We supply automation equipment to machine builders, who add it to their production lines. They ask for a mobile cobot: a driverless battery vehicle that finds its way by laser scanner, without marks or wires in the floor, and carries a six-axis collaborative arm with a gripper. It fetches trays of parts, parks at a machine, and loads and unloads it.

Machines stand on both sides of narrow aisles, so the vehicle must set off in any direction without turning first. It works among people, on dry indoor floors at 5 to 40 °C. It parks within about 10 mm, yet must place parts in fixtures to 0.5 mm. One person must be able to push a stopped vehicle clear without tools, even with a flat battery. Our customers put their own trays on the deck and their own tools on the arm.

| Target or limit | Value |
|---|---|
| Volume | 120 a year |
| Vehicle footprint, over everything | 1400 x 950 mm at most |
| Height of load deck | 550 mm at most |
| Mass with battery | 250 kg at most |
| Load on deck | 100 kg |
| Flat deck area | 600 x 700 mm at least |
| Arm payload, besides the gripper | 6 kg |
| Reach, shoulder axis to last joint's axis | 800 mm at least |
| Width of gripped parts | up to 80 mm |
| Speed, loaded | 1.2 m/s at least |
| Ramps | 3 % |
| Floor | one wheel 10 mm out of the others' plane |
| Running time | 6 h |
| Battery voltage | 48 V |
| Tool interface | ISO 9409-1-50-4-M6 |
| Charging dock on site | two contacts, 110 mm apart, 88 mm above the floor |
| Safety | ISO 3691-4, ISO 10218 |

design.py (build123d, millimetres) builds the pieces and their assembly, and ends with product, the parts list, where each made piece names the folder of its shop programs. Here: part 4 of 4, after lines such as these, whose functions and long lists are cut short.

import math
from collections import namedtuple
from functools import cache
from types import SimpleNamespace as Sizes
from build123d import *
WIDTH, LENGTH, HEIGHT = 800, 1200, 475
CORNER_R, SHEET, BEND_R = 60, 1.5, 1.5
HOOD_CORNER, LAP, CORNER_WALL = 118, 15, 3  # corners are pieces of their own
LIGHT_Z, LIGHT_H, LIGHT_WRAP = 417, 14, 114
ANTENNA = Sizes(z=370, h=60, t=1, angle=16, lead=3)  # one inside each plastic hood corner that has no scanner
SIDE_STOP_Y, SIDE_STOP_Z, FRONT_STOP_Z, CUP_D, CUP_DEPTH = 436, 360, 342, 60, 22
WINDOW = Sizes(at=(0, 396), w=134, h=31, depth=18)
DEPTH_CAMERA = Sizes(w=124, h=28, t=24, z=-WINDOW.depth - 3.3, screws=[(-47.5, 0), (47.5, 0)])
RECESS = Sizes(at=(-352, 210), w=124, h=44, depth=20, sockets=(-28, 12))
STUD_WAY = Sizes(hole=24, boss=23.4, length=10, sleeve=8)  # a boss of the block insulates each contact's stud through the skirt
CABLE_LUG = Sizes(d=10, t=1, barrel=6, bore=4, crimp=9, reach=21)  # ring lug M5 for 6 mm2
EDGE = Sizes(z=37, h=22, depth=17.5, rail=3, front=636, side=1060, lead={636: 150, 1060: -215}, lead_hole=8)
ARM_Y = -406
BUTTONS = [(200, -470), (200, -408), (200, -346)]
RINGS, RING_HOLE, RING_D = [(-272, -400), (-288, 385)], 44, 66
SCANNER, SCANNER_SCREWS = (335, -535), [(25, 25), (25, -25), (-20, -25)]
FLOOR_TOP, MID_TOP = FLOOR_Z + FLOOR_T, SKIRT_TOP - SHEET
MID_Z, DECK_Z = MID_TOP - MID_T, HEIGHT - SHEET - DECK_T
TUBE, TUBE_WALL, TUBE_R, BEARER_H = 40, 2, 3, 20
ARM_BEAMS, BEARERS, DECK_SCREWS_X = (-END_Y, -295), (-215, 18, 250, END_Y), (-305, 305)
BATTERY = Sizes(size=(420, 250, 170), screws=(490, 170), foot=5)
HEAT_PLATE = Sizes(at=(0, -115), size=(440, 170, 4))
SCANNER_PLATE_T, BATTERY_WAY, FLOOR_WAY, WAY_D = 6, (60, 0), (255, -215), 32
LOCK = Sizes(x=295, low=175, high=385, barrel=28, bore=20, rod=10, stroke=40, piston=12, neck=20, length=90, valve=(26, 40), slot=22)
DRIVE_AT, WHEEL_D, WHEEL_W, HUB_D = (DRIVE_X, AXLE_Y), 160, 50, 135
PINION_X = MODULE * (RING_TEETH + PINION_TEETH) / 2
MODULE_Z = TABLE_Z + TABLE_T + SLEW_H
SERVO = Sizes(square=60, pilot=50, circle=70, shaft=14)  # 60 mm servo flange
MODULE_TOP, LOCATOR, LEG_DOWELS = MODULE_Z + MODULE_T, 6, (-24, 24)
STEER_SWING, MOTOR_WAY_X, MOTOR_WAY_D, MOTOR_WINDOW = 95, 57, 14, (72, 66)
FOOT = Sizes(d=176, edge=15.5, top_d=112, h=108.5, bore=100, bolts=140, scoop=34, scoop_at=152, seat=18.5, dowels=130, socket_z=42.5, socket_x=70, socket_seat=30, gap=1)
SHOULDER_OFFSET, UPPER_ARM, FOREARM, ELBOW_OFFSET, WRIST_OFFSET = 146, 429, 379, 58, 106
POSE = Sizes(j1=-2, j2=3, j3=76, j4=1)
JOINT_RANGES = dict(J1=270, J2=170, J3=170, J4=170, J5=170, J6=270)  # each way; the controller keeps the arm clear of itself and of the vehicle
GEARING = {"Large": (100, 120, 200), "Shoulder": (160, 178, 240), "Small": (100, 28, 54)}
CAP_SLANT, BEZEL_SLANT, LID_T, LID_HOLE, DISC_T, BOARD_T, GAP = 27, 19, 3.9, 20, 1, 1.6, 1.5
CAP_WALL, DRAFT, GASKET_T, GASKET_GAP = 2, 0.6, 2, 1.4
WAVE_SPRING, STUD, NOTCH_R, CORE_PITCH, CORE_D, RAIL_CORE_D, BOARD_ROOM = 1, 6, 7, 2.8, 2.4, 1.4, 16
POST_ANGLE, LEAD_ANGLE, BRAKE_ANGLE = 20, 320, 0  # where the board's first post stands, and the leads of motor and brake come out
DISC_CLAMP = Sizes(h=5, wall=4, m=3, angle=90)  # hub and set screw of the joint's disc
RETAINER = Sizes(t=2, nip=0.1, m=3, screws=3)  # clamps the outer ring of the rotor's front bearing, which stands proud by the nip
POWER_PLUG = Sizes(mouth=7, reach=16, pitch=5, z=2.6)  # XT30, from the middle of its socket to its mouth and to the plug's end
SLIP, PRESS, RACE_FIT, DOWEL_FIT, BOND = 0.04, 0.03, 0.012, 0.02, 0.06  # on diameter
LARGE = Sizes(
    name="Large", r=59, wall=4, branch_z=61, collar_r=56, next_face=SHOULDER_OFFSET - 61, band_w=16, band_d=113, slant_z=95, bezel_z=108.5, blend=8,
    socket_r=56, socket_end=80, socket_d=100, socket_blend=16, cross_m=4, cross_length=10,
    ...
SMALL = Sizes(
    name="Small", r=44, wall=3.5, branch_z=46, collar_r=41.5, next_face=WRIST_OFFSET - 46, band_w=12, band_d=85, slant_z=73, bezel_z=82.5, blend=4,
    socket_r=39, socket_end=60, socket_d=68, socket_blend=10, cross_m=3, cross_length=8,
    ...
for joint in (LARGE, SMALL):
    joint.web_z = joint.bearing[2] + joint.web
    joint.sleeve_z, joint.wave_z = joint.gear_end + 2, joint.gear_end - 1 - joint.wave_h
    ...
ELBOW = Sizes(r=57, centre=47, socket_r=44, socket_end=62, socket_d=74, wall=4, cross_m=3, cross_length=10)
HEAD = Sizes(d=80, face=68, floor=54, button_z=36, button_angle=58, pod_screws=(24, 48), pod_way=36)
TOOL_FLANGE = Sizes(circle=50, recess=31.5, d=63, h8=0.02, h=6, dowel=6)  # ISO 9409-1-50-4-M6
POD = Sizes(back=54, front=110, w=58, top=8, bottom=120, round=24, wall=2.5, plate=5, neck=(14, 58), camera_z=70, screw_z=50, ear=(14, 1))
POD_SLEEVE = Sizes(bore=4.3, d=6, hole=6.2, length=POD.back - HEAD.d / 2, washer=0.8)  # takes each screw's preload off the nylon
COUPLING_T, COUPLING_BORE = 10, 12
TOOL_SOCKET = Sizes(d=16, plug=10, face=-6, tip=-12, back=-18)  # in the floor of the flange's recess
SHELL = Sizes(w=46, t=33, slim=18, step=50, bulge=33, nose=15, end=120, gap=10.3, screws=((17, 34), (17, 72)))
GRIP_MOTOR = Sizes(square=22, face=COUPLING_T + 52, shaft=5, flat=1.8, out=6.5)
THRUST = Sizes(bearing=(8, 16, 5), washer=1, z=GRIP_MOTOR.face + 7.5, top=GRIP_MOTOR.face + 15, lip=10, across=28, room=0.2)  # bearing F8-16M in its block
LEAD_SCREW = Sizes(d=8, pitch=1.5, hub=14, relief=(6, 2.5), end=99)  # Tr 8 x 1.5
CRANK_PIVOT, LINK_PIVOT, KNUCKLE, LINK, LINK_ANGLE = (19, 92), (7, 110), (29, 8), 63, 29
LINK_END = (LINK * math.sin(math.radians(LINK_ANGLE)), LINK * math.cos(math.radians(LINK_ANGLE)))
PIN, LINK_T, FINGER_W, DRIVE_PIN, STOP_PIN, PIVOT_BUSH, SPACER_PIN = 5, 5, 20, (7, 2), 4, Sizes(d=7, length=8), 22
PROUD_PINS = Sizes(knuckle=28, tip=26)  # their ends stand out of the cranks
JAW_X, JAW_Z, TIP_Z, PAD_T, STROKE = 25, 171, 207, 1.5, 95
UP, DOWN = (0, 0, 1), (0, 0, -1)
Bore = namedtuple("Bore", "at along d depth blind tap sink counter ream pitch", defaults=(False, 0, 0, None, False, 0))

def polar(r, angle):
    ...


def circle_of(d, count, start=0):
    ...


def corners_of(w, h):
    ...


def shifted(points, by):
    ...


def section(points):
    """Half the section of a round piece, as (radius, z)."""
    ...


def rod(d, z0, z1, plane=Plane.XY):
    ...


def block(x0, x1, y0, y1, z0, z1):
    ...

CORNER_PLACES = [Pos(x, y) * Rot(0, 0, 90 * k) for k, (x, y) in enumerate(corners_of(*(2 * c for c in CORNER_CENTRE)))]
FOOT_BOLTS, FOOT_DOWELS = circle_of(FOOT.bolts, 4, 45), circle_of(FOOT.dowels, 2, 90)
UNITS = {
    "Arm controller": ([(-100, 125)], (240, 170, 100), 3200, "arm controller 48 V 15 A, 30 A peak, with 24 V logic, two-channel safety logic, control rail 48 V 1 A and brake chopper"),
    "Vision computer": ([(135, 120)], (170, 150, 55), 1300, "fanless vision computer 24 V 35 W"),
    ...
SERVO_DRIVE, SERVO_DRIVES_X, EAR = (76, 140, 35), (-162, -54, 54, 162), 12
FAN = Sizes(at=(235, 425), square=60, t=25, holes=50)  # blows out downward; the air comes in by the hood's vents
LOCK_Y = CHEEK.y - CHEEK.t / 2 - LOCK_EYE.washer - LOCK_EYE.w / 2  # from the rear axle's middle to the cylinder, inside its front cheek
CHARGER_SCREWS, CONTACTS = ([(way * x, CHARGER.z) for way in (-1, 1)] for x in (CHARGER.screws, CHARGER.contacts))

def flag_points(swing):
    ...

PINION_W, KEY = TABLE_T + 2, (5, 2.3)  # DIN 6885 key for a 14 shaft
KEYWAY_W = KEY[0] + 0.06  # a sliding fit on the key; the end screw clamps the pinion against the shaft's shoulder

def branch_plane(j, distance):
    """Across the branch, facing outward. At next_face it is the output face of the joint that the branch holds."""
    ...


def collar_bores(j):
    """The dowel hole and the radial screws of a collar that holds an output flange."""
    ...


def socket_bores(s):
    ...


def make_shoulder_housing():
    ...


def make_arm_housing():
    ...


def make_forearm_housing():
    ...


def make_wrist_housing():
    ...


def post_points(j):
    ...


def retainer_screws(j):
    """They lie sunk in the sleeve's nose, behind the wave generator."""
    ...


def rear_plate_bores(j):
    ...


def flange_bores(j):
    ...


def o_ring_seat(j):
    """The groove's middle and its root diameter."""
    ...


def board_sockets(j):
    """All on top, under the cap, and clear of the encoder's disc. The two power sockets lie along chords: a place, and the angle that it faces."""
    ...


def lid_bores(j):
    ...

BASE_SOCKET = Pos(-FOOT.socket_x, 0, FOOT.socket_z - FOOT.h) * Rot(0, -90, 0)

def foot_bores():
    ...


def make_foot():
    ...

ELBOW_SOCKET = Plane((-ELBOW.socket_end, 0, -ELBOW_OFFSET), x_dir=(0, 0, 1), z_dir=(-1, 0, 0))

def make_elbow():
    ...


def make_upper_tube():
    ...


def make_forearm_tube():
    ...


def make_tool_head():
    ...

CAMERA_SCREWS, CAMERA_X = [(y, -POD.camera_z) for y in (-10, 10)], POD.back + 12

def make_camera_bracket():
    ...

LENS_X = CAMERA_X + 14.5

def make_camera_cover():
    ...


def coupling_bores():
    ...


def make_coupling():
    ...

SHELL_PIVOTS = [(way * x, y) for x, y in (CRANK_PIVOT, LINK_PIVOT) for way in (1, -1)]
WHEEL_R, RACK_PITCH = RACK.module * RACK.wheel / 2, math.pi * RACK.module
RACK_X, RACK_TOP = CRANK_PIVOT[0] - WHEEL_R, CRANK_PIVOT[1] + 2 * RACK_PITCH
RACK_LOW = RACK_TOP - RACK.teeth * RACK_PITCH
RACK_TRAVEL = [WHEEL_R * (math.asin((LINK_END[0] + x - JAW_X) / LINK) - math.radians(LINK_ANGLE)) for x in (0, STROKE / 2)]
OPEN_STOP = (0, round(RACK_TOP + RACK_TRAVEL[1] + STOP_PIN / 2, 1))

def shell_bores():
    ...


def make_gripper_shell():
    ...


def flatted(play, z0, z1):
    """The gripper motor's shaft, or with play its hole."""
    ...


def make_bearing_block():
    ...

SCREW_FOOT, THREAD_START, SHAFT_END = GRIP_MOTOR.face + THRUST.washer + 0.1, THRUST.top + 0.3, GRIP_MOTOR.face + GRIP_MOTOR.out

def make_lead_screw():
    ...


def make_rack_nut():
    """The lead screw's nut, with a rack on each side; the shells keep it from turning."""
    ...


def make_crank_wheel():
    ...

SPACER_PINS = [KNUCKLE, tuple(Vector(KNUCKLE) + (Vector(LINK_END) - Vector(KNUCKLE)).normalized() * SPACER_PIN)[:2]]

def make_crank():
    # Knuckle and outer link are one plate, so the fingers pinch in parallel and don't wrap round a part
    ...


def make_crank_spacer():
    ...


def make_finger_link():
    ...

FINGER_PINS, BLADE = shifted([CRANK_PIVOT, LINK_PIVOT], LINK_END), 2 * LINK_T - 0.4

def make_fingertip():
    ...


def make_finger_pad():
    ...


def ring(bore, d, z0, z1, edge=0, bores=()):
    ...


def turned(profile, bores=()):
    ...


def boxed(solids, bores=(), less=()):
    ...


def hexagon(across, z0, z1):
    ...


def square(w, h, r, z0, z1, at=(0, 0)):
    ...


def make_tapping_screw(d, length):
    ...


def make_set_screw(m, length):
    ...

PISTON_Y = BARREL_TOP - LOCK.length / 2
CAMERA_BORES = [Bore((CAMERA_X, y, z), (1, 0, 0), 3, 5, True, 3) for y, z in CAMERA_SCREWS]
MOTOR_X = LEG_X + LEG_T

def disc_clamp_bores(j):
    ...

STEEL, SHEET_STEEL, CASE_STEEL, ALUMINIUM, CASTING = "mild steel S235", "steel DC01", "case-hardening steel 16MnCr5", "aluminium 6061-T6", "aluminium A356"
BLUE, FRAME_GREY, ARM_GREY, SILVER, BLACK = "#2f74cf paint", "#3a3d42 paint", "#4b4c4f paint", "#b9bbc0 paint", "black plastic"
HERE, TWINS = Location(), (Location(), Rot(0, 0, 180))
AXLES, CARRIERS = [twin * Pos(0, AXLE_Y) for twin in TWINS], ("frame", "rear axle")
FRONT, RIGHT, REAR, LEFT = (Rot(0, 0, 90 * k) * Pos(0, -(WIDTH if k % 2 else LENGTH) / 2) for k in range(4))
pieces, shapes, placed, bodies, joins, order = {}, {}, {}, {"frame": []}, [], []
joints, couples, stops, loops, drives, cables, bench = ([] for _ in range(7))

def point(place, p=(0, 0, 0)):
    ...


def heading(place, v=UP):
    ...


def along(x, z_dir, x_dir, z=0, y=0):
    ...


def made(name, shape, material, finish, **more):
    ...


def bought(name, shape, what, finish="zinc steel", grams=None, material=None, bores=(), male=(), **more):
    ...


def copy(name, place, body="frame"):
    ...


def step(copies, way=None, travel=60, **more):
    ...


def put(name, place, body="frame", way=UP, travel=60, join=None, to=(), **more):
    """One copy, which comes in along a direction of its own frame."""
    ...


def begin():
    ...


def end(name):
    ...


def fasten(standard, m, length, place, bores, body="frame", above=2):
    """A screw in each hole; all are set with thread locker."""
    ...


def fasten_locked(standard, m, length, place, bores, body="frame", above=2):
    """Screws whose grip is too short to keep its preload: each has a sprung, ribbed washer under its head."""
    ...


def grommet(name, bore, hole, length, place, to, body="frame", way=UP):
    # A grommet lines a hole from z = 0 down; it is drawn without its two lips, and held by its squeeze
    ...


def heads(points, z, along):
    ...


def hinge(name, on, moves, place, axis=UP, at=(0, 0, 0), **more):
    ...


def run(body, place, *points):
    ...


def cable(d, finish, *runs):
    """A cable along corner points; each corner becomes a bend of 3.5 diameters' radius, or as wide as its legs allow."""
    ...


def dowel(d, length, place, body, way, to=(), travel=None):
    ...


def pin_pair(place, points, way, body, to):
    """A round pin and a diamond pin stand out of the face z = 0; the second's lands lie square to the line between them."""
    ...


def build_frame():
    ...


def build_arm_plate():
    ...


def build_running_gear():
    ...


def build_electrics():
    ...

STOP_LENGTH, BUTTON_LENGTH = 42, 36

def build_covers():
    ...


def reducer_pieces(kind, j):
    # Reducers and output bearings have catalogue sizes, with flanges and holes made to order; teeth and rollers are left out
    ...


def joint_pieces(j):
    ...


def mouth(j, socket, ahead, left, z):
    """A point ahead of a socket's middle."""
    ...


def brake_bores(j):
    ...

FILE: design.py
def build_joint(name, j, housing_name, at, body, out, out_body, speed, posed, gearing=None):
    """One joint, built on the bench. at and body are its housing's, out and out_body its output flange's."""
    n, rotor, kind = j.name + " ", f"{name} rotor", gearing or j.name
    ratio, rated, peak = GEARING[kind]
    begin()
    shaft = put(n + "rotor shaft", at, rotor, None)
    magnets = put(n + "rotor", at, rotor, join="glue", to=shaft)
    step(rear := [copy(n + "rotor bearing inner", at * Pos(0, 0, j.rear_z), rotor), copy(n + "rotor bearing outer", at * Pos(0, 0, j.rear_z), body)], heading(at))
    hub = put(n + "brake hub", at, rotor, travel=30)
    armature = end(f"{name} armature")
    # No press goes through balls or disc: rear bearing and brake hub go on while the bare shaft stands on the anvil;
    # the front inner ring is backed through the seal's bore, and for the wave generator the shaft is backed on its tail.
    begin()
    sleeve = put(n + "motor sleeve", at, body, None)
    step(front := [copy(n + "rotor bearing inner", at * Pos(0, 0, j.front_z), rotor), copy(n + "rotor bearing outer", at * Pos(0, 0, j.front_z), body)], heading(at))
    put(n + "bearing retainer", at * Pos(0, 0, j.retainer_z), body)
    fasten("ISO10642", RETAINER.m, j.retainer.length, at, retainer_screws(j), body)
    stator = put(n + "stator", at, body, join="glue", to=sleeve)
    step(armature, heading(at))
    put(n + "shaft ring", at, rotor, DOWN, 25, join="snap", to=shaft)
    put(n + "shaft seal", at, body, DOWN, 25, join="press", to=sleeve)
    put(n + "wave spring", at * Pos(0, 0, j.rear_z + j.ball[2]), body)
    plate = put(n + "rear plate", at, body)
    fasten("ISO4762", 3, round(j.brake_z - j.plate_z + 5.5), at, rear_plate_bores(j)[:3], body)
    grommet(n + "lead grommet", round(2.25 * j.lead_d, 1), j.lead_hole, j.brake_z - j.plate_z + 2, at * Pos(*polar(j.lead_r, LEAD_ANGLE), j.brake_z), plate, body)
    step([copy(n + "lower standoff", at * Pos(x, y, j.brake_z), body) for x, y in post_points(j)], heading(at), 20)
    put(n + "brake", at, body, travel=30)
    fasten("ISO4762", 3, 10, at, brake_bores(j), body)
    wave = put(kind + " wave generator", at, rotor, DOWN, 20, join="press", to=shaft)
    put(n + "tube seal", at, rotor, DOWN, 10, join="press", to=wave)
    put(n + "motor encoder", at, rotor, travel=20, join="glue", to=shaft)
    joins.extend([[front[1], sleeve, "press"], [shaft, front[0], "press"], [rear[0], shaft, "press"], [hub, shaft, "press"]])
    motor = end(f"{name} motor")
    begin()
    flange = put(n + "output flange", out, out_body, None)
    dowel(3, 8, out * Pos(j.dowel_r, 0, -j.spigot_h - 3), out_body, DOWN, flange)
    put(n + "cable tube", out, out_body, travel=30, join="glue", to=flange)
    output = end(f"{name} flange with tube")
    begin()
    case = put(housing_name, at, body, None)
    put(kind + " circular spline", at, body, travel=130)
    step(motor, heading(at), 130)
    flex = put(kind + " flexspline", out, out_body, DOWN)
    step([copy(n + "output bearing outer", at, body), copy(n + "output bearing inner", out, out_body)], heading(at, DOWN), 30)
    fasten("ISO4762", j.outer_m, j.outer_length, at, heads(circle_of(j.outer_circle, j.screws), j.outer_m + 0.4, UP), body)
    step(output, heading(at, DOWN), 150)
    fasten("ISO4762", j.inner_m, j.inner_length, out, flange_bores(j)[:j.inner_screws], out_body)
    put(n + "o-ring", out * Pos(0, 0, o_ring_seat(j)[0]), out_body, None, in_place="opened")  # stretched over the rim
    board = put(n + "joint board", at * Pos(0, 0, j.board_z), body)
    put(n + "tube bush", at * Pos(0, 0, j.board_top), body, travel=15, join="glue", to=board)  # steadies the tube, and centres its disc on the chip
    step([copy(n + "upper standoff", at * Pos(x, y, j.board_top), body) for x, y in post_points(j)], heading(at), 20)
    # The disc is slid down on to bush and washer, which set its gap from the board's own face, and is clamped there.
    put(n + "gap washer", at * Pos(0, 0, j.board_top), body, travel=15)
    put(n + "joint encoder", at, out_body, travel=20)
    for b in disc_clamp_bores(j):
        put("Set screw M3x4", at * Plane(b.at, z_dir=-Vector(b.along)).location, out_body, travel=6)
    put(n + "bezel", at, body, travel=90)
    put(n + "cap", at, body)
    put(n + "lid gasket", at * Pos(0, 0, j.lid_z - (GASKET_GAP + GASKET_T) / 2), body, travel=10)
    lid = put(n + "lid", at * Pos(0, 0, j.lid_z), body, travel=20)
    fasten("ISO10642", 3, 8, at * Pos(0, 0, j.lid_z), lid_bores(j), body)
    put(n + "lid disc", at * Pos(0, 0, j.lid_z + LID_T - DISC_T), body, travel=10, join="glue", to=lid)  # on adhesive film; it peels off to open the joint
    carried = name in ("J1", "J2")  # these housings turn on their output; the others drive it
    parent, child = (out_body, body) if carried else (body, out_body)
    axis = DOWN if name in ("J2", "J3") else UP
    hinge(name, parent, child, at, axis, (0, 0, j.bearing[2] / 2), range=[way * JOINT_RANGES[name] - posed for way in (-1, 1)])
    hinge(rotor, body, rotor, at, axis, (0, 0, j.stator_z))
    couples.append({"follows": rotor, "drive": name, "ratio": ratio if carried else -ratio, "between": [wave, flex], "unit": True})
    drives.append({"joint": name, "by": [stator, magnets], "rated": rated, "peak": peak, "speed": speed, "brake": True})
    sockets, rim, top = board_sockets(j), j.board_d / 2, j.board_top
    for k, (dx, dy) in zip((0, 1, -1), circle_of(1.2 * j.lead_d, 3)):
        x, bend, entry = j.lead_r + dx, rim + 2 + j.lead_d, mouth(j, sockets.motor, 4.5, 3.5 * k, 3.2)
        cable(j.lead_d, "black rubber", run(body, at * Rot(0, 0, LEAD_ANGLE), (x, dy, j.stator_z + j.stator[2]), (x, dy, j.brake_z + 5), (bend, 3.5 * k, j.board_z - 4), (bend, 3.5 * k, entry[2])), run(body, at, entry))
    bow = [(j.brake[0] / 2, j.brake_z + 5), (rim + 2.2, j.brake_z + 5), (rim + 2.2, top + 11.5), (math.hypot(*sockets.brake), top + 11.5), (math.hypot(*sockets.brake), top)]
    cable(1.3, "red rubber", run(body, at, *((*polar(r, BRAKE_ANGLE), z) for r, z in bow)))
    return Sizes(j=j, at=at, body=body, out=out, out_body=out_body, case=case, group=end(f"joint {name}"))


def close_collar(joint):
    j = joint.j
    fasten("ISO10642", j.radial_m, j.radial_length, joint.out, collar_bores(j)[1:], joint.out_body)
    put(j.name + " band", joint.out, joint.out_body, None, in_place="opened")  # stretched over the joint and rolled on to its seat


def cross_screws(s, place, body):
    fasten("ISO10642", s.cross_m, s.cross_length, place, socket_bores(s), body)


BASE = Pos(0, ARM_Y, DECK_Z + FOOT.h)
J1 = BASE * Rot(0, 0, POSE.j1)
UPPER = J1 * Pos(-SHOULDER_OFFSET, 0, LARGE.branch_z) * Rot(POSE.j2, 0, 0)
J2, J3 = UPPER * along(LARGE.branch_z, (-1, 0, 0), DOWN), UPPER * along(LARGE.branch_z, (-1, 0, 0), UP, UPPER_ARM)
LOWER = UPPER * Pos(LARGE.branch_z + ELBOW_OFFSET, 0, UPPER_ARM) * Rot(POSE.j3, 0, 0)
ELBOW_AT, J4 = LOWER * along(-ELBOW_OFFSET, (-1, 0, 0), DOWN), LOWER * along(-SMALL.branch_z, (1, 0, 0), UP, FOREARM)
WRIST = LOWER * Pos(-WRIST_OFFSET, 0, FOREARM) * Rot(POSE.j4, 0, 0)
J5, J6 = WRIST * along(0, DOWN, (-1, 0, 0), SMALL.branch_z), WRIST * along(0, (0, 1, 0), UP, WRIST_OFFSET, -SMALL.branch_z)
TOOL = J6 * along(0, DOWN, (0, 1, 0), -HEAD.face)


def build_arm():
    for j in (LARGE, SMALL):
        joint_pieces(j)
        reducer_pieces(j.name, j)
    reducer_pieces("Shoulder", LARGE)
    made("Foot", make_foot(), ALUMINIUM, "aluminium")
    for name, shape in (("Shoulder housing", make_shoulder_housing()), ("Arm housing", make_arm_housing()), ("Forearm housing", make_forearm_housing()), ("Wrist housing", make_wrist_housing())):
        made(name, shape, CASTING, ARM_GREY)
    made("Elbow", make_elbow(), CASTING, "#a3a5ac paint")
    made("Upper tube", make_upper_tube(), ALUMINIUM, ARM_GREY)
    made("Forearm tube", make_forearm_tube(), ALUMINIUM, "#8b8d94 paint")
    made("Tool head", make_tool_head(), ALUMINIUM, "aluminium")
    bought("Set screw M3x4", make_set_screw(DISC_CLAMP.m, DISC_CLAMP.wall), "ISO4026 M3x4", "blackened steel")
    connector = "keyed M20 connector, two power poles 48 V 30 A, one for the control rail and four for data"
    bought("Base socket", boxed([rod(20, -9, 0), hexagon(24, 0, 6)], less=[rod(13, -9, 6)]), connector, "steel", 25, male=[(20, 0, -9)])
    bought("Base plug", turned(section([(0, -8), (6.45, -8), (6.45, 6), (10.5, 6), (10.5, 20), (6.1, 20), (6.1, 8), (0, 8)])), connector, "steel", 25)
    bought("Teach button", turned(section([(0, -13), (6, -13), (6, 0), (8.5, 0), (8.5, 1.5), (6, 1.5), (6, 0.7), (5, 0.7), (5, 1.5), (0, 1.5)])), "free-drive push button M12 24 V", "steel", 8, male=[(12, 0, -13)])
    mate = lambda at, j: at * branch_plane(j, j.next_face).location
    socket = lambda at, j: at * branch_plane(j, j.socket_end).location
    arm = [build_joint("J1", LARGE, "Shoulder housing", J1, "shoulder", BASE, "frame", 150, POSE.j1),
           build_joint("J2", LARGE, "Arm housing", J2, "upper arm", mate(J1, LARGE), "shoulder", 112, POSE.j2, "Shoulder"),
           build_joint("J3", LARGE, "Arm housing", J3, "upper arm", ELBOW_AT, "forearm", 190, POSE.j3),
           build_joint("J4", SMALL, "Forearm housing", J4, "forearm", mate(J5, SMALL), "wrist 1", 260, POSE.j4),
           build_joint("J5", SMALL, "Wrist housing", J5, "wrist 1", mate(J6, SMALL), "wrist 2", 260, 0),
           build_joint("J6", SMALL, "Wrist housing", J6, "wrist 2", J6, "tool", 260, 0)]
    pin_pair(Pos(0, ARM_Y, DECK_Z), FOOT_DOWELS, UP, "frame", "Arm plate-1")
    put("Foot", BASE, travel=20)
    fasten("ISO4762", 8, 35, BASE, foot_bores()[:4])
    step([copy(name, BASE * BASE_SOCKET) for name in ("Base socket", "Base plug")], heading(BASE * BASE_SOCKET), 15)
    for joint in arm[:2]:
        step(joint.group, heading(joint.at), 30)
        close_collar(joint)
    link = put("Upper tube", socket(J2, LARGE), "upper arm", travel=30, join="glue", to=arm[1].case)
    cross_screws(LARGE, socket(J2, LARGE), "upper arm")
    step(arm[2].group, heading(UPPER), 30)
    joins.append([link, arm[2].case, "glue"])
    cross_screws(LARGE, socket(J3, LARGE), "upper arm")
    elbow = put("Elbow", ELBOW_AT, "forearm", DOWN, 30)
    close_collar(arm[2])
    link = put("Forearm tube", ELBOW_AT * ELBOW_SOCKET.location, "forearm", travel=30, join="glue", to=elbow)
    cross_screws(ELBOW, ELBOW_AT * ELBOW_SOCKET.location, "forearm")
    step(arm[3].group, heading(LOWER), 30)
    joins.append([link, arm[3].case, "glue"])
    cross_screws(SMALL, socket(J4, SMALL), "forearm")
    for before, joint in zip(arm[3:], arm[4:]):
        step(joint.group, heading(before.at, DOWN), 30)
        close_collar(before)
    s = TOOL_SOCKET
    a, r = s.plug / 2 + 0.1, (s.d - BOND) / 2
    bought("Tool socket", turned(section([(0, s.back), (r + 2, s.back), (r + 2, s.back + 2), (r, s.back + 2), (r, s.face), (a + 0.5, s.face), (a, s.face - 0.5), (a, s.tip - 0.2), (0, s.tip - 0.2)])),
           "keyed four-pole tool socket 48 V 2 A", BLACK, 5)
    begin()
    put("Tool socket", TOOL, "tool", DOWN, 70, "glue", put("Tool head", J6, "tool", None))
    step(end("tool head"), heading(J6, DOWN), 30)
    close_collar(arm[5])
    put("Teach button", TEACH, "tool", travel=20)
    return arm


TEACH = J6 * Rot(0, 0, HEAD.button_angle) * along(HEAD.d / 2, (1, 0, 0), UP, -HEAD.button_z)
RACK_RANGE = [round(travel, 3) for travel in (RACK_TRAVEL[0], OPEN_STOP[1] - STOP_PIN / 2 - RACK_TOP)]
GRIP_RANGE = [round(360 * travel / LEAD_SCREW.pitch) for travel in RACK_RANGE]

def build_tool():
    made("Coupling", make_coupling(), ALUMINIUM, "aluminium")
    for name, shape in (("Gripper shell", make_gripper_shell()), ("Crank", make_crank()), ("Crank spacer", make_crank_spacer()), ("Finger link", make_finger_link()), ("Fingertip", make_fingertip())):
        made(name, shape, ALUMINIUM, "#6b6c70 paint")
    thread = {"d": LEAD_SCREW.d, "pitch": LEAD_SCREW.pitch}
    made("Lead screw", make_lead_screw(), "phosphor bronze", "bronze", threads=[{"male": True, **thread, "from": [0, 0, LEAD_SCREW.end], "to": [0, 0, THREAD_START]}])
    made("Rack nut", make_rack_nut(), CASE_STEEL, "steel", threads=[{"male": False, **thread, "from": [0, RACK_TOP, 0], "to": [0, RACK_LOW, 0]}])
    made("Crank wheel", make_crank_wheel(), CASE_STEEL, "steel")
    made("Bearing block", make_bearing_block(), ALUMINIUM, "aluminium")
    made("Finger pad", make_finger_pad(), "rubber NBR", "black rubber")
    made("Camera bracket", make_camera_bracket(), "PA12", SILVER)
    made("Camera cover", make_camera_cover(), "PA12", "#d9dadd paint")
    m, s, gearmotor = GRIP_MOTOR, TOOL_SOCKET, "geared servo motor 22 mm 48 V 25 W 1.3 Nm with encoder, driver and keyed plug"
    bought("Gripper motor", boxed([square(m.square, m.square, 1, COUPLING_T, m.face), rod(s.plug, s.tip, COUPLING_T)], less=[rod(m.shaft + 0.1, m.face - 20, m.face)]), gearmotor, BLACK, 140)
    bought("Gripper motor shaft", boxed([rod(m.shaft, m.face - 19.9, m.face), flatted(0, m.face, SHAFT_END)]), gearmotor, "steel", 4)
    (bore, race, width), thrust = THRUST.bearing, "thrust ball bearing F8-16M, 8 x 16 x 5"
    bought("Thrust bearing shaft race", ring(bore, race - 0.2, 0, width / 2, 0.2), thrust, "steel", 2)
    bought("Thrust bearing housing race", ring(bore + 0.2, race, width / 2, width, 0.2), thrust, "steel", 2)
    bought("Thrust washer", ring(bore, race, 0, THRUST.washer), f"PTFE-lined thrust washer {bore} x {race} x {THRUST.washer}", "steel", 1)
    bought("Pivot bush", ring(PIN + 0.05, PIVOT_BUSH.d + 0.04, 0, PIVOT_BUSH.length, 0.2), f"polymer plain bush {PIN} x {PIVOT_BUSH.d} x {PIVOT_BUSH.length}", BLACK, material="acetal (POM)")
    lens = Plane((LENS_X, 0, 0))
    bought("Wrist camera", boxed([block(CAMERA_X, CAMERA_X + 29, -14.5, 14.5, -POD.camera_z - 17, -POD.camera_z + 13), rod(28, 3 - POD.bottom, -POD.camera_z - 17, lens)], CAMERA_BORES),
           "5 MP camera with lens and ring light 48 V 4 W", BLACK, 110, bores=CAMERA_BORES)
    c = POD_SLEEVE
    bought("Bracket sleeve", ring(c.bore, c.d, -c.length, 0), f"stainless spacer sleeve {c.bore} x {c.d} x {c.length:g}", "stainless steel", material="stainless steel 303")
    bought("Washer M4", ring(4.3, 9, 0, c.washer), "ISO7089 M4")
    bought("Tapping screw 2.9x9.5", make_tapping_screw(2.9, 9.5), "TAPPING 2.9x9.5")
    begin()
    coupling = put("Coupling", TOOL, "tool", None)
    put("Diamond pin", TOOL * along(0, DOWN, (0, 1, 0), y=TOOL_FLANGE.circle / 2), "tool", travel=20, join="press", to=coupling)  # the pilot centres the coupling; the pin only clocks it
    step(end("coupling"), heading(TOOL), 20)
    fasten_locked("ISO4762", 6, 12, TOOL, coupling_bores()[:4], "tool")
    sides = {"right": TOOL * along(0, (0, -1, 0), (1, 0, 0))}
    sides["left"], fingers, wheels, pads = sides["right"] * Rot(0, 180, 0), [], [], []
    for side, flat in sides.items():
        crank, link, tip = (f"{side} {part}" for part in ("crank", "link", "fingertip"))
        pivot, inner = flat * Pos(CRANK_PIVOT), flat * Pos(LINK_PIVOT)
        # The pins are pressed into the lower plates, which lie flat on the anvil; then wheel and upper plates are pressed on, with the pins backed on their ends.
        begin()
        plate = put("Crank", pivot * Pos(0, 0, -2 * LINK_T), crank, None)
        seats = (((0, 0), PIN, 2 * SHELL.slim), (DRIVE_PIN, 3, 4 * LINK_T), (LINK_END, PIN, PROUD_PINS.tip), (SPACER_PINS[0], PIN, PROUD_PINS.knuckle), (SPACER_PINS[1], PIN, 4 * LINK_T))
        crank_pins = [dowel(d, length, pivot * Pos(*at, -length / 2), crank, UP, plate) for at, d, length in seats]
        lower = [end(f"{side} crank with pins")]
        begin()
        plate = put("Finger link", inner * Pos(0, 0, -2 * LINK_T), link, None)
        link_pins = [dowel(PIN, length, inner * Pos(*at, -length / 2), link, UP, plate) for at, length in (((0, 0), 2 * SHELL.slim), (LINK_END, 4 * LINK_T))]
        lower.append(end(f"{side} link with pins"))
        begin()
        blade = put("Fingertip", flat, tip, None)
        pads.append(put("Finger pad", flat * along(JAW_X, (1, 0, 0), UP, 0, (JAW_Z + TIP_Z) / 2), tip, DOWN, 10, join="glue", to=blade))
        for x, y in FINGER_PINS:
            put("Pivot bush", flat * Pos(x, y, -PIVOT_BUSH.length / 2), tip, travel=15, join="press", to=blade)
        for group in lower:
            step(group, heading(flat, DOWN), 35)
        wheels.append(put("Crank wheel", pivot, crank, travel=30, join="press", to=crank_pins[:2]))
        put("Crank spacer", pivot, crank, travel=30)
        put("Crank", pivot * Pos(0, 0, LINK_T), crank, travel=20, join="press", to=crank_pins)
        put("Finger link", inner * Pos(0, 0, LINK_T), link, travel=20, join="press", to=link_pins)
        fingers.append(end(f"{side} finger"))
        hinge(crank, "tool", crank, pivot, DOWN)
        hinge(link, "tool", link, inner, DOWN)
        hinge(tip, crank, tip, pivot * Pos(LINK_END))
        loops.append({"between": [link, tip], "at": point(inner, LINK_END), "axis": heading(flat)})
    begin()
    put("Bearing block", TOOL, "tool", None)
    step([copy(f"Thrust bearing {race} race", TOOL * Pos(0, 0, THRUST.z), body) for race, body in (("shaft", "lead screw"), ("housing", "tool"))], heading(TOOL, DOWN), 15)
    screw = put("Lead screw", TOOL, "lead screw", DOWN, 40)
    put("Thrust washer", TOOL * Pos(0, 0, m.face), "tool", DOWN, 10)
    step([motor := copy("Gripper motor", TOOL, "tool"), shaft := copy("Gripper motor shaft", TOOL, "lead screw")], heading(TOOL, DOWN), 20)
    nut = put("Rack nut", sides["right"], "rack", (0, 1, 0), 20)
    for finger, flat in zip(fingers, sides.values()):
        step(finger, heading(flat, (1, 0, 0)), 30)
    gearing, halves = end("gripper drive"), {}
    for side, flat in sides.items():
        begin()
        shell = put("Gripper shell", flat, "tool", None)
        for x, y in SHELL_PIVOTS:
            put("Pivot bush", flat * Pos(x, y, SHELL.gap), "tool", travel=15, join="press", to=shell)
        halves[side] = end(f"{side} shell")
    begin()
    step(halves["left"])
    step(gearing, heading(sides["right"]), 40)
    stop = dowel(STOP_PIN, 28, sides["right"] * Pos(*OPEN_STOP, -14), "tool", UP)
    step(halves["right"], heading(sides["right"]), 30)
    for flat in sides.values():
        fasten("ISO4762", 4, 20, flat, shell_bores()[6:8], "tool")
    step(end("gripper"), heading(TOOL), 30)
    for flat in sides.values():
        fasten("ISO4762", 4, 14, flat, shell_bores()[8:10], "tool")
    hinge("grip", "tool", "lead screw", TOOL, DOWN, (0, 0, THRUST.z), range=GRIP_RANGE)
    joints.append(dict(name="rack", type="slide", on="tool", moves="rack", at=point(TOOL, (0, 0, CRANK_PIVOT[1])), axis=heading(TOOL), range=RACK_RANGE))
    couples.append({"follows": "rack", "drive": "grip", "ratio": LEAD_SCREW.pitch / 360, "between": [nut, screw]})
    couples.extend({"follows": f"{side} crank", "drive": "rack", "ratio": math.degrees(1 / WHEEL_R), "between": [wheel, nut]} for side, wheel in zip(sides, wheels))
    stops.extend({"joint": "rack", "at": at, "between": pair} for at, pair in zip(RACK_RANGE, (pads, [nut, stop])))
    drives.append({"joint": "grip", "by": [motor, shaft], "rated": 1.3, "peak": 1.5, "speed": 780})  # 200 N on each finger; the screw locks itself
    begin()
    put("Camera bracket", J6, "tool", None)
    put("Wrist camera", J6, "tool", (1, 0, 0), 20)
    fasten("ISO4762", 3, 16, J6, [Bore((POD.back - POD.plate + 5, y, z), (1, 0, 0), 0, 0) for y, z in CAMERA_SCREWS], "tool")
    step(end("camera"), heading(J6, (1, 0, 0)), 30)
    for z in HEAD.pod_screws:
        put("Bracket sleeve", seat := J6 * along(POD.back, (1, 0, 0), UP, -z), "tool", travel=20)
        put("Washer M4", seat, "tool", travel=10)
        fasten("ISO4762", 4, 25, seat, heads([(0, 0)], c.washer, DOWN), "tool")
    put("Camera cover", J6, "tool", (1, 0, 0))
    for way in (1, -1):
        put("Tapping screw 2.9x9.5", J6 * along(POD.back + 6, (0, way, 0), UP, -POD.screw_z, way * (POD.w / 2 + POD.ear[1])), "tool", travel=12)


# Supply rails:
#   48 V battery, 40 Ah -> fuse block: 80 A through two contactors in series to the distribution block; 10 A to the converter, with the key switch looped into its feed;
#     20 A straight to the charging socket, which so wakes a flat battery; 30 A through the charge relay to the dock's contacts, which are dead until the vehicle has docked;
#     2 A, ahead of the contactors, to the arm controller's control rail.
#   48 V drives, 60 A, 126 A peak: two traction drives (15 A, 40 A peak; 24 V brake outputs), two steering drives (8 A), arm controller (15 A, 30 A peak).
#   48 V motor bus of the arm, 15 A, 30 A peak, to which the controller holds the six motors' sum: arm controller -> base connector -> boards J1 to J6 in a chain, by XT30 plugs.
#     It feeds the bridges, and on the J6 board tool socket and wrist camera through a 1 A fuse; the power and data cores of each of these two are drawn as one cable
#   48 V control rail of the arm, 1 A, of which 0.8 are used: the same way, by a core of its own in the data plugs, and back by the minus core.
#     It feeds each board's two processors, encoder chips and brake, and no bridge.
#   24 V converter, 10 A: navigation, safety and vision controllers, the arm controller's logic, radio, fan and the brake release's buffer battery;
#     through these the scanners, speaker, lights, the relays' coils and the lock cylinder's valve.
#   24 V brake release, 2 A for half an hour: with the key at "push" the converter is off, and its relays take both wheel brakes from the drives and feed them from the buffer battery,
#     so a stopped or flat vehicle is pushed away without a tool.
# Signals:
#   CAN: navigation controller -> four servo drives, which read their motors' encoders and the steering limit switches; arm controller -> controller and monitor of six joint boards.
#   Ethernet: navigation controller -> scanners, radio, arm controller, vision computer, and on one pair through the arm to the wrist camera; USB: vision computer -> depth camera.
#   Wi-Fi: radio -> two coaxial leads -> the antennas behind the plastic hood corners, front left and rear right, outside the steel covers' shadow.
#   Safety, all in two channels: each servo drive gives the safety controller its speed or steering angle, which chooses the scanners' fields.
#     In each arm joint the controller reads the motor's disc and two currents, and the monitor the joint's disc and two currents; each reports to its own channel of the arm controller.
#     Either can take the torque off (the gate drivers' enable; their supply) and drop the brake (two switches in series), and does when a limit is passed or the other falls silent.
#     Scanners and four safety edges -> controlled stop, then safe torque off at the four drives, and a standstill of the arm that both channels watch.
#     Five stop buttons, or channels that differ -> the same, and then both contactors drop and cut all drives; their mirror contacts are read back before a restart.
#     The control rail stays live: while the teach button on the J6 board is held, the arm's brakes are freed one at a time in short pulses, with the motor bus dead.
#     The safety controller opens the lock cylinder's valve only while the vehicle travels with its arm folded, and frees the arm only with that valve dead and the brake release at rest.
def wire_vehicle():
    used, red, black, grey, blue = {}, "red rubber", "black rubber", "grey rubber", "blue rubber"
    units = {"Second " * k + name: ((*at, MID_TOP + size[2] + 8), size[0]) for name, (places, size, *_) in UNITS.items() for k, at in enumerate(places)}
    units.update({k: ((x, HEAT_PLATE.at[1], MID_TOP + HEAT_PLATE.size[2] + SERVO_DRIVE[2] + 8), SERVO_DRIVE[0]) for k, x in enumerate(SERVO_DRIVES_X)})

    def plug(name):
        (x, y, z), w = units[name]
        used[name] = k = used.get(name, -1) + 1
        return [("frame", Vector(x + ((k * 0.382 + 0.1) % 1 - 0.5) * (w - 20), y, z))]

    def link(d, finish, a, b):
        # Up from both ends and across under the deck; the ties that bundle the cables and hang them from the frame are left out
        a, b = (plug(e) if not isinstance(e, list) else e for e in (a, b))
        z = 380 if min(e[-1][1].Y for e in (a, b)) < ARM_BEAMS[1] + TUBE else 386 + 3 * (len(cables) % 5)
        cable(d, finish, a, [("frame", Vector(e[-1][1].X, e[-1][1].Y, z)) for e in (a, b)], b[::-1])

    def direct(d, finish, a, b):
        """From a fitting of the hood, at its own height, and down to a unit."""
        b = plug(b)
        cable(d, finish, a, [("frame", Vector(b[0][1].X, b[0][1].Y, a[-1][1].Z))], b)

    def from_below(twin, k, *points):
        x, y = shifted([polar(8, 60 * k)], FLOOR_WAY)[0]
        return run("frame", twin, *points, (x, y, points[-1][2]))

    for dx, finish in ((-6, red), (6, black)):
        link(8, finish, run("frame", HERE, (BATTERY_WAY[0] + dx, BATTERY_WAY[1], FLOOR_TOP + BATTERY.size[2] + 12)), "Fuse block")
    for a, b, finish in (("Fuse block", "Second Contactor", red), ("Second Contactor", "Contactor", red), ("Contactor", "Distribution block", red), ("Fuse block", "Distribution block", black)):
        link(8, finish, a, b)
    for name in (0, 1, 2, 3, "Arm controller"):
        link(7, black, "Distribution block", name)
    for name in ("Converter", "Arm controller"):
        link(5, black, "Fuse block", name)
    link(7, black, "Fuse block", "Charge relay")
    for name in ("Navigation controller", "Safety controller", "Vision computer", "Arm controller", "Radio", "Brake release"):
        link(4, grey, "Converter", name)
    for name in (0, 3):
        link(5, grey, "Brake release", name)
    link(4, grey, "Converter", run("frame", HERE, (*FAN.at, MID_TOP + FAN.t)))
    for name in (0, 1, 2, 3, "Arm controller", "Vision computer", "Radio", "Speaker", "Safety controller", "Charge relay"):
        link(4, blue, "Navigation controller", name)
    for name in ("Contactor", "Second Contactor", 0, 1, 2, 3, "Arm controller", "Brake release"):
        link(5, "yellow rubber", "Safety controller", name)
    coil, z = LOCK.barrel / 2 + LOCK.valve[1] - LOCK_Y, LOCK.low + PISTON_Y
    link(4, "yellow rubber", run("lock barrel", AXLES[1], (LOCK.x, -coil, z)) + run("frame", AXLES[1], (LOCK.x, -coil - 25, z), (LOCK.x - 40, -coil - 25, z)), "Safety controller")
    for twin, side, carrier, traction, steering in zip(TWINS, ("front", "rear"), CARRIERS, (0, 3), (1, 2)):
        at, z = twin * Pos(DRIVE_AT), WHEEL_D / 2 + SERVO.square / 2 + 7
        link(9, "orange rubber", traction, run(f"{side} turntable", at, (MOTOR_X + 45, 0, z), (MOTOR_WAY_X, 0, z), (MOTOR_WAY_X, 0, 185)) + run("frame", at, (4, 0, 228), (4, 0, 300)))
        link(6, "orange rubber", steering, run(carrier, at, (PINION_X, 0, MODULE_TOP + 175)))
        for x, y in flag_points(STEER_SWING):
            link(3, grey, steering, run(carrier, at, (x, y, MODULE_Z + 26), (x, y, 215)) + run("frame", at, (-7, y / 15, 225), (-7, y / 15, 280)))
        for dx, name in ((0, "Safety controller"), (8, "Navigation controller")):
            direct(4, blue, run("frame", twin, (SCANNER[0] - 8 + dx, SCANNER[1] + 42, 392), (SCANNER[0] - 8 + dx, -455, 392), (240, -420, 392)), name)
        link(4, "yellow rubber", from_below(twin, 0, (EDGE.lead[EDGE.front], -LENGTH / 2, EDGE.z), (EDGE.lead[EDGE.front], -520, EDGE.z), (EDGE.lead[EDGE.front], -490, 110), (EDGE.lead[EDGE.front], FLOOR_WAY[1], 110)), "Safety controller")
        link(4, "yellow rubber", from_below(twin, 1, (WIDTH / 2, EDGE.lead[EDGE.side], EDGE.z)), "Safety controller")
    back = WIDTH / 2 - RECESS.depth - BUTTON_LENGTH
    for k, way, name, d, drop in ((0, 3, "Fuse block", 7, 0), (1, 5, "Converter", 5, 0), (1, 4, "Brake release", 4, 6)):
        y, lane, z = RECESS.at[0] + RECESS.sockets[k], back - 32 + 8 * k, RECESS.at[1] - drop
        link(d, black, from_below(HERE, way, (back, y, z), (lane, y, z), (lane + 20, -290, z), (lane + 20, FLOOR_WAY[1], z)), name)
    for k, ((x, z), name, finish) in enumerate(zip(CONTACTS, ("Charge relay", "Fuse block"), (red, black))):
        x, barrel, y, lane = x + CABLE_LUG.reach, STUD_WAY.length + CABLE_LUG.barrel / 2 - LENGTH / 2, 58 - 8 * k - LENGTH / 2, 132 + 8 * k
        link(5, finish, from_below(TWINS[1], 3 + 2 * k, (x, barrel, z), (x + 20, barrel, z), (x + 20, y, z), (lane, y, z), (lane, FLOOR_WAY[1], z)), name)
    for panel in (RIGHT, LEFT):
        for x in (-SIDE_STOP_Y, SIDE_STOP_Y):
            inner, side, aside = CUP_DEPTH + STOP_LENGTH - 8, x - math.copysign(9.5, x), x - math.copysign(40, x)
            link(4, "yellow rubber", run("frame", panel, (side, inner, SIDE_STOP_Z), (aside, inner, SIDE_STOP_Z), (aside, 135, SIDE_STOP_Z)), "Safety controller")
    link(4, "yellow rubber", run("frame", FRONT, (0, STOP_LENGTH, FRONT_STOP_Z), (0, 110, FRONT_STOP_Z)), "Safety controller")
    direct(4, blue, run("frame", FRONT, (20, DEPTH_CAMERA.t - DEPTH_CAMERA.z, WINDOW.at[1]), (20, 110, WINDOW.at[1])), "Vision computer")
    for x, y in BUTTONS:
        direct(4, grey, run("frame", HERE, (x, y, HEIGHT - BUTTON_LENGTH), (x, y, 395)), "Safety controller")
    for sx, sy in corners_of(2, 2):
        x, y = WIDTH / 2 - CORNER_WALL - 2.5, LENGTH / 2 - LIGHT_WRAP + 8
        direct(4, grey, run("frame", HERE, (sx * x, sy * y, LIGHT_Z), (sx * (x - 14), sy * y, LIGHT_Z), (sx * (x - 40), sy * 410, 400), (sx * 260, sy * 410, 400)), "Navigation controller")
    for place in CORNER_PLACES[::2]:
        link(ANTENNA.lead, black, run("frame", place * Rot(0, 0, 45), (CORNER_R - CORNER_WALL - ANTENNA.t, 0, ANTENNA.z), (-120, 0, ANTENNA.z)), "Radio")
    x, y = RINGS[0]
    cable(12, black, plug("Arm controller"), run("frame", HERE, (units["Arm controller"][0][0] - 40, 125, 398), (x + 10, -250, 392), (x, y, 385), (x, y, DECK_Z + FOOT.socket_z + 6)),
          run("frame", BASE * BASE_SOCKET, (0, 0, 70), (0, 0, 8)))


def wire_arm(arm):
    """Two power cores and a data cable between them run from board to board, in lanes 1, -1 and 0. Pole 1 is plus: the left contact of every socket.
    The cores are 2 mm2 in PTFE; their plugs are soldered on after threading. The control rail's core runs beside the data cable, from the fifth pole of its plugs."""
    def data_pole(at, aside):
        return shifted([polar(aside, math.degrees(math.atan2(at[1], at[0])) + 90)], at)[0]

    def from_plug(j, socket, pole, ahead):
        # The cores run straight for the length of the plug, which is not drawn
        return [mouth(j, socket, x, pole * POWER_PLUG.pitch / 2, POWER_PLUG.z) for x in (POWER_PLUG.mouth, POWER_PLUG.reach, POWER_PLUG.reach + ahead)]

    def through_tube(joint, lane, pole=0, plug="tube_data", x=0, aside=0):
        j, y = joint.j, CORE_PITCH * lane
        sockets, arch = board_sockets(j), j.lid_z - 1.3
        if pole:
            start = from_plug(j, sockets.tube, pole, 13)
            over = Vector(start[-1][0] - x, start[-1][1] - y).normalized() * 10
            start.append((x + over.X, y + over.Y, arch - 2))
        else:
            start = [(*data_pole(getattr(sockets, plug), aside), z) for z in (j.board_top, arch)]
        return run(joint.body, joint.at, *start, (x, y, start[-1][2]), (x, y, j.board_z - 5)) + run(joint.out_body, joint.at, (x, y, -j.floor))

    def through_branch(joint, lane, pole=0, aside=0):
        j, y = joint.j, CORE_PITCH * lane
        sockets, notch, wall = board_sockets(j), (1.5 if lane > 0 or aside else 4) - j.board_d / 2, -j.sleeve_d / 2 - 3
        start = from_plug(j, sockets.branch, pole, 2) if pole else [(*data_pole(sockets.branch_data, aside), z) for z in (j.board_top, j.lid_z - 1.3)]
        return run(joint.body, joint.at, *start, (notch, y, start[-1][2]), (notch, y, j.board_z - 6), (wall, y, j.brake_z + 2), (wall, y, j.branch_z))

    j1, j2, j3, j4, j5, j6 = arm
    for d, finish, pole, lane, aside in ((CORE_D, "red rubber", 1, 1, 0), (CORE_D, "black rubber", -1, -1, 0), (CORE_D, "blue rubber", 0, 0, 0), (RAIL_CORE_D, "orange rubber", 0, -1.75, 2.5)):
        x, y = -aside, CORE_PITCH * pole
        tube, branch = lambda joint: through_tube(joint, pole, pole, x=x, aside=aside), lambda joint, way=1: through_branch(joint, way * lane, pole, aside)
        cable(d, finish, tube(j1), run("frame", BASE, (x, y, FOOT.socket_z - FOOT.h - x)), run("frame", BASE * BASE_SOCKET, (-x, y, -25), (-x, y, -8)))
        cable(d, finish, branch(j1), tube(j2)[::-1])
        cable(d, finish, branch(j2), branch(j3, -1)[::-1])
        cable(d, finish, tube(j3), run("forearm", J3, (x, y, -ELBOW_OFFSET)), branch(j4)[::-1])
        cable(d, finish, tube(j4), branch(j5)[::-1])
        cable(d, finish, tube(j5), branch(j6)[::-1])
    cable(CORE_D, "black rubber", through_tube(j6, 1, plug="tool"), run("tool", J6, (0, CORE_PITCH, -HEAD.pod_way)), run("tool", TOOL, (0, 0, -28), (0, 0, TOOL_SOCKET.back)))
    cable(CORE_D, "blue rubber", through_tube(j6, 0), run("tool", J6, (0, 0, -HEAD.pod_way), (LENS_X, 0, -HEAD.pod_way), (LENS_X, 0, 13 - POD.camera_z)))
    lead = polar(3.2, 0)
    cable(1.5, "grey rubber", through_tube(j6, 0, plug="button", x=lead[0]), run("tool", J6, (*lead, -HEAD.button_z)), run("tool", TEACH, (0, 0, -25), (0, 0, -13)))


if __name__ == "__main__":
    build_frame()
    build_running_gear()
    build_electrics()
    build_arm_plate()
    build_covers()
    arm_joints = build_arm()
    build_tool()
    wire_vehicle()
    wire_arm(arm_joints)
    assembly = Compound(children=[
        *placed["Floor plate"],  # Floor plate
        *placed["Post"],  # Post
        *placed["Bulkhead"],  # Bulkhead
        *placed["Skirt lug"],  # Skirt lug
        *placed["Mid plate"],  # Mid plate
        *placed["Axle pad"],  # Axle pad
        *placed["Pivot lug"],  # Pivot lug
        *placed["Upper post"],  # Upper post
        *placed["Corner guard"],  # Corner guard
        *placed["Rail"],  # Rail
        *placed["Lock lug"],  # Lock lug
        *placed["Beam"],  # Beam
        *placed["Beam sleeve"],  # Beam sleeve
        *placed["Deck bearer"],  # Deck bearer
        *placed["Scanner plate"],  # Scanner plate
        *placed["Rivet nut M5"],  # Rivet nut M5
        *placed["Rivet nut M4"],  # Rivet nut M4
        *placed["Way grommet"],  # Way grommet
        *placed["Turntable"],  # Turntable
        *placed["Dowel 6x18"],  # Dowel 6x18
        *placed["Diamond pin"],  # Diamond pin
        *placed["Slewing ring outer"],  # Slewing ring outer
        *placed["Slewing ring inner"],  # Slewing ring inner
        *placed["Cap screw M6x25"],  # Cap screw M6x25
        *placed["Cap screw M6x12"],  # Cap screw M6x12
        *placed["Motor grommet"],  # Motor grommet
        *placed["Wheel leg"],  # Wheel leg
        *placed["Gearbox case"],  # Gearbox case
        *placed["Gearbox drum"],  # Gearbox drum
        *placed["Gearbox sun"],  # Gearbox sun
        *placed["Cap screw M6x30"],  # Cap screw M6x30
        *placed["Wheel hub"],  # Wheel hub
        *placed["Cap screw M5x30"],  # Cap screw M5x30
        *placed["Tyre"],  # Tyre
        *placed["Traction motor"],  # Traction motor
        *placed["Traction motor shaft"],  # Traction motor shaft
        *placed["Cap screw M5x16"],  # Cap screw M5x16
        *placed["Cap screw M8x20"],  # Cap screw M8x20
        *placed["Wheel guard"],  # Wheel guard
        *placed["Cap screw M4x10"],  # Cap screw M4x10
        *placed["Module plate"],  # Module plate
        *placed["Dowel 10x30"],  # Dowel 10x30
        *placed["Steering motor"],  # Steering motor
        *placed["Steering output"],  # Steering output
        *placed["Cap screw M5x20"],  # Cap screw M5x20
        *placed["Limit switch"],  # Limit switch
        *placed["Pinion"],  # Pinion
        *placed["Pinion washer"],  # Pinion washer
        *placed["Lock washer M5"],  # Lock washer M5
        *placed["Cap screw M5x12"],  # Cap screw M5x12
        *placed["Axle cheek"],  # Axle cheek
        *placed["Cap screw M6x20"],  # Cap screw M6x20
        *placed["Caster seat"],  # Caster seat
        *placed["Caster plate"],  # Caster plate
        *placed["Caster fork"],  # Caster fork
        *placed["Caster wheel"],  # Caster wheel
        *placed["Lock washer M8"],  # Lock washer M8
        *placed["Cap screw M8x16"],  # Cap screw M8x16
        *placed["Axle bush"],  # Axle bush
        *placed["Shim pack"],  # Shim pack
        *placed["Pivot shaft"],  # Pivot shaft
        *placed["Shaft keeper"],  # Shaft keeper
        *placed["Lock washer M6"],  # Lock washer M6
        *placed["Cap screw M6x14"],  # Cap screw M6x14
        *placed["Lock cylinder"],  # Lock cylinder
        *placed["Lock cylinder rod"],  # Lock cylinder rod
        *placed["Lock cylinder ball"],  # Lock cylinder ball
        *placed["Washer M10"],  # Washer M10
        *placed["Cap screw M10x45"],  # Cap screw M10x45
        *placed["Lock nut M10"],  # Lock nut M10
        *placed["Battery"],  # Battery
        *placed["Heat plate"],  # Heat plate
        *placed["Servo drive"],  # Servo drive
        *placed["Cap screw M4x12"],  # Cap screw M4x12
        *placed["Arm controller"],  # Arm controller
        *placed["Lock washer M4"],  # Lock washer M4
        *placed["Cap screw M4x8"],  # Cap screw M4x8
        *placed["Vision computer"],  # Vision computer
        *placed["Navigation controller"],  # Navigation controller
        *placed["Safety controller"],  # Safety controller
        *placed["Converter"],  # Converter
        *placed["Contactor"],  # Contactor
        *placed["Fuse block"],  # Fuse block
        *placed["Charge relay"],  # Charge relay
        *placed["Distribution block"],  # Distribution block
        *placed["Radio"],  # Radio
        *placed["Speaker"],  # Speaker
        *placed["Brake release"],  # Brake release
        *placed["Fan"],  # Fan
        *placed["Cap screw M4x30"],  # Cap screw M4x30
        *placed["Scanner head"],  # Scanner head
        *placed["Scanner window"],  # Scanner window
        *placed["Cap screw M5x14"],  # Cap screw M5x14
        *placed["Arm plate"],  # Arm plate
        *placed["Cap screw M10x65"],  # Cap screw M10x65
        *placed["Front skirt"],  # Front skirt
        *placed["Skirt corner"],  # Skirt corner
        *placed["Hatch frame"],  # Hatch frame
        *placed["Hatch magnet"],  # Hatch magnet
        *placed["Hatch"],  # Hatch
        *placed["Lead grommet"],  # Lead grommet
        *placed["Button screw M4x8"],  # Button screw M4x8
        *placed["End safety edge"],  # End safety edge
        *placed["Cap screw M4x14"],  # Cap screw M4x14
        *placed["Rear skirt"],  # Rear skirt
        *placed["Charging block"],  # Charging block
        *placed["Tapping screw 3.9x9.5"],  # Tapping screw 3.9x9.5
        *placed["Charging contact"],  # Charging contact
        *placed["Contact sleeve"],  # Contact sleeve
        *placed["Cable lug"],  # Cable lug
        *placed["Washer M5"],  # Washer M5
        *placed["Cap screw M5x25"],  # Cap screw M5x25
        *placed["Recess skirt"],  # Recess skirt
        *placed["Socket pocket"],  # Socket pocket
        *placed["Charging socket"],  # Charging socket
        *placed["Panel nut"],  # Panel nut
        *placed["Key switch"],  # Key switch
        *placed["Side safety edge"],  # Side safety edge
        *placed["Side skirt"],  # Side skirt
        *placed["Waist wall"],  # Waist wall
        *placed["Button screw M4x10"],  # Button screw M4x10
        *placed["Deck plate"],  # Deck plate
        *placed["Hood corner"],  # Hood corner
        *placed["Light lens"],  # Light lens
        *placed["Light strip"],  # Light strip
        *placed["Antenna"],  # Antenna
        *placed["Front hood"],  # Front hood
        *placed["Camera pocket"],  # Camera pocket
        *placed["Window tape"],  # Window tape
        *placed["Window"],  # Window
        *placed["Depth camera"],  # Depth camera
        *placed["Stop button"],  # Stop button
        *placed["Side hood"],  # Side hood
        *placed["Stop cup"],  # Stop cup
        *placed["Rear hood"],  # Rear hood
        *placed["Corner floor"],  # Corner floor
        *placed["Arm panel"],  # Arm panel
        *placed["Reset button"],  # Reset button
        *placed["Start button"],  # Start button
        *placed["Mode button"],  # Mode button
        *placed["Deck ring"],  # Deck ring
        *placed["Deck grommet"],  # Deck grommet
        *placed["Service lid"],  # Service lid
        *placed["Sunk screw M5x16"],  # Sunk screw M5x16
        *placed["Deck mat"],  # Deck mat
        *placed["Large rotor shaft"],  # Large rotor shaft
        *placed["Large rotor"],  # Large rotor
        *placed["Large motor sleeve"],  # Large motor sleeve
        *placed["Large rotor bearing inner"],  # Large rotor bearing inner
        *placed["Large rotor bearing outer"],  # Large rotor bearing outer
        *placed["Large bearing retainer"],  # Large bearing retainer
        *placed["Sunk screw M3x16"],  # Sunk screw M3x16
        *placed["Large stator"],  # Large stator
        *placed["Large shaft ring"],  # Large shaft ring
        *placed["Large shaft seal"],  # Large shaft seal
        *placed["Large wave spring"],  # Large wave spring
        *placed["Large rear plate"],  # Large rear plate
        *placed["Cap screw M3x10"],  # Cap screw M3x10
        *placed["Large lead grommet"],  # Large lead grommet
        *placed["Large lower standoff"],  # Large lower standoff
        *placed["Large brake"],  # Large brake
        *placed["Large brake hub"],  # Large brake hub
        *placed["Large wave generator"],  # Large wave generator
        *placed["Large tube seal"],  # Large tube seal
        *placed["Large motor encoder"],  # Large motor encoder
        *placed["Large output flange"],  # Large output flange
        *placed["Large cable tube"],  # Large cable tube
        *placed["Shoulder housing"],  # Shoulder housing
        *placed["Large circular spline"],  # Large circular spline
        *placed["Large flexspline"],  # Large flexspline
        *placed["Large output bearing outer"],  # Large output bearing outer
        *placed["Large output bearing inner"],  # Large output bearing inner
        *placed["Cap screw M4x60"],  # Cap screw M4x60
        *placed["Cap screw M8x30"],  # Cap screw M8x30
        *placed["Dowel 3x8"],  # Dowel 3x8
        *placed["Large o-ring"],  # Large o-ring
        *placed["Large joint board"],  # Large joint board
        *placed["Large tube bush"],  # Large tube bush
        *placed["Large upper standoff"],  # Large upper standoff
        *placed["Large gap washer"],  # Large gap washer
        *placed["Large joint encoder"],  # Large joint encoder
        *placed["Set screw M3x4"],  # Set screw M3x4
        *placed["Large bezel"],  # Large bezel
        *placed["Large cap"],  # Large cap
        *placed["Large lid gasket"],  # Large lid gasket
        *placed["Large lid"],  # Large lid
        *placed["Sunk screw M3x8"],  # Sunk screw M3x8
        *placed["Large lid disc"],  # Large lid disc
        *placed["Shoulder wave generator"],  # Shoulder wave generator
        *placed["Arm housing"],  # Arm housing
        *placed["Shoulder circular spline"],  # Shoulder circular spline
        *placed["Shoulder flexspline"],  # Shoulder flexspline
        *placed["Small rotor shaft"],  # Small rotor shaft
        *placed["Small rotor"],  # Small rotor
        *placed["Small motor sleeve"],  # Small motor sleeve
        *placed["Small rotor bearing inner"],  # Small rotor bearing inner
        *placed["Small rotor bearing outer"],  # Small rotor bearing outer
        *placed["Small bearing retainer"],  # Small bearing retainer
        *placed["Sunk screw M3x12"],  # Sunk screw M3x12
        *placed["Small stator"],  # Small stator
        *placed["Small shaft ring"],  # Small shaft ring
        *placed["Small shaft seal"],  # Small shaft seal
        *placed["Small wave spring"],  # Small wave spring
        *placed["Small rear plate"],  # Small rear plate
        *placed["Cap screw M3x12"],  # Cap screw M3x12
        *placed["Small lead grommet"],  # Small lead grommet
        *placed["Small lower standoff"],  # Small lower standoff
        *placed["Small brake"],  # Small brake
        *placed["Small brake hub"],  # Small brake hub
        *placed["Small wave generator"],  # Small wave generator
        *placed["Small tube seal"],  # Small tube seal
        *placed["Small motor encoder"],  # Small motor encoder
        *placed["Small output flange"],  # Small output flange
        *placed["Small cable tube"],  # Small cable tube
        *placed["Forearm housing"],  # Forearm housing
        *placed["Small circular spline"],  # Small circular spline
        *placed["Small flexspline"],  # Small flexspline
        *placed["Small output bearing outer"],  # Small output bearing outer
        *placed["Small output bearing inner"],  # Small output bearing inner
        *placed["Cap screw M3x40"],  # Cap screw M3x40
        *placed["Small o-ring"],  # Small o-ring
        *placed["Small joint board"],  # Small joint board
        *placed["Small tube bush"],  # Small tube bush
        *placed["Small upper standoff"],  # Small upper standoff
        *placed["Small gap washer"],  # Small gap washer
        *placed["Small joint encoder"],  # Small joint encoder
        *placed["Small bezel"],  # Small bezel
        *placed["Small cap"],  # Small cap
        *placed["Small lid gasket"],  # Small lid gasket
        *placed["Small lid"],  # Small lid
        *placed["Small lid disc"],  # Small lid disc
        *placed["Wrist housing"],  # Wrist housing
        *placed["Foot"],  # Foot
        *placed["Cap screw M8x35"],  # Cap screw M8x35
        *placed["Base socket"],  # Base socket
        *placed["Base plug"],  # Base plug
        *placed["Sunk screw M4x12"],  # Sunk screw M4x12
        *placed["Large band"],  # Large band
        *placed["Upper tube"],  # Upper tube
        *placed["Sunk screw M4x10"],  # Sunk screw M4x10
        *placed["Elbow"],  # Elbow
        *placed["Forearm tube"],  # Forearm tube
        *placed["Sunk screw M3x10"],  # Sunk screw M3x10
        *placed["Small band"],  # Small band
        *placed["Tool head"],  # Tool head
        *placed["Tool socket"],  # Tool socket
        *placed["Teach button"],  # Teach button
        *placed["Coupling"],  # Coupling
        *placed["Crank"],  # Crank
        *placed["Finger link"],  # Finger link
        *placed["Fingertip"],  # Fingertip
        *placed["Finger pad"],  # Finger pad
        *placed["Pivot bush"],  # Pivot bush
        *placed["Crank wheel"],  # Crank wheel
        *placed["Crank spacer"],  # Crank spacer
        *placed["Dowel 5x26"],  # Dowel 5x26
        *placed["Dowel 5x36"],  # Dowel 5x36
        *placed["Dowel 5x20"],  # Dowel 5x20
        *placed["Dowel 3x20"],  # Dowel 3x20
        *placed["Dowel 5x28"],  # Dowel 5x28
        *placed["Bearing block"],  # Bearing block
        *placed["Thrust bearing shaft race"],  # Thrust bearing shaft race
        *placed["Thrust bearing housing race"],  # Thrust bearing housing race
        *placed["Lead screw"],  # Lead screw
        *placed["Thrust washer"],  # Thrust washer
        *placed["Gripper motor"],  # Gripper motor
        *placed["Gripper motor shaft"],  # Gripper motor shaft
        *placed["Rack nut"],  # Rack nut
        *placed["Gripper shell"],  # Gripper shell
        *placed["Dowel 4x28"],  # Dowel 4x28

        *placed["Cap screw M4x20"],  # Cap screw M4x20
        *placed["Camera bracket"],  # Camera bracket
        *placed["Wrist camera"],  # Wrist camera
        *placed["Cap screw M3x16"],  # Cap screw M3x16
        *placed["Bracket sleeve"],  # Bracket sleeve
        *placed["Washer M4"],  # Washer M4
        *placed["Cap screw M4x25"],  # Cap screw M4x25
        *placed["Camera cover"],  # Camera cover
        *placed["Tapping screw 2.9x9.5"],  # Tapping screw 2.9x9.5
    ])
    product = {
        "name": "WAR100-DS mobile cobot",
        "yearly": 120,
        "pieces": pieces,
        "bodies": bodies,
        "joins": joins,
        "tolerances": {"Pinion": {"general": "ISO 2768-mK", "features": [{"at": [SERVO.shaft / 2 + KEY[1] / 2, way * KEYWAY_W / 2, PINION_W / 2], "place": 0.04} for way in (1, -1)]}},
        "joints": joints,
        "stops": stops,
        "loops": loops,
        "couples": couples,
        "drives": drives,
        "tools": [{"on": "Tool head-1", "at": point(TOOL), "payload_kg": 6}],
        "rolls": {"along": [0, -1, 0], "wheels": [["front wheel", "Tyre-1"], ["rear wheel", "Tyre-2"], ["front caster wheel", "Caster wheel-1"], ["rear caster wheel", "Caster wheel-2"]]},
        "carries": [{"on": ["Deck mat-1"], "newtons": 981}],
        "cables": cables,
        "order": order,
        "show": [
            {"move": {"roll": 400, "grip": GRIP_RANGE[1] // 2}, "seconds": 1.2},
            {"move": {"front steering": 90, "rear steering": 90, "J1": -35, "J2": 25, "J3": 5, "J4": -20, "grip": GRIP_RANGE[1]}, "seconds": 1.3},
            {"move": {"grip": GRIP_RANGE[1] // 2, "J5": 15, "J6": 45}, "seconds": 1.1},
            {"move": {"J1": 165, "J2": -5, "J3": 10, "J4": 5, "J5": 0, "J6": -90}, "seconds": 1.7},
            {"move": {"J2": 12, "J3": 22, "J4": -24, "grip": 3 * GRIP_RANGE[1] // 4}, "seconds": 0.8},
            {"move": {"front steering": 0, "rear steering": 0, "J1": 0, "J2": 0, "J3": 0, "J4": 0, "J6": 0, "grip": 0}, "seconds": 1.5},
        ],
        "spec": {"size": [LENGTH + 2 * EDGE.depth, WIDTH + 2 * EDGE.depth, None], "grams": 200000, "volts": 48, "run_hours": 6},
    }
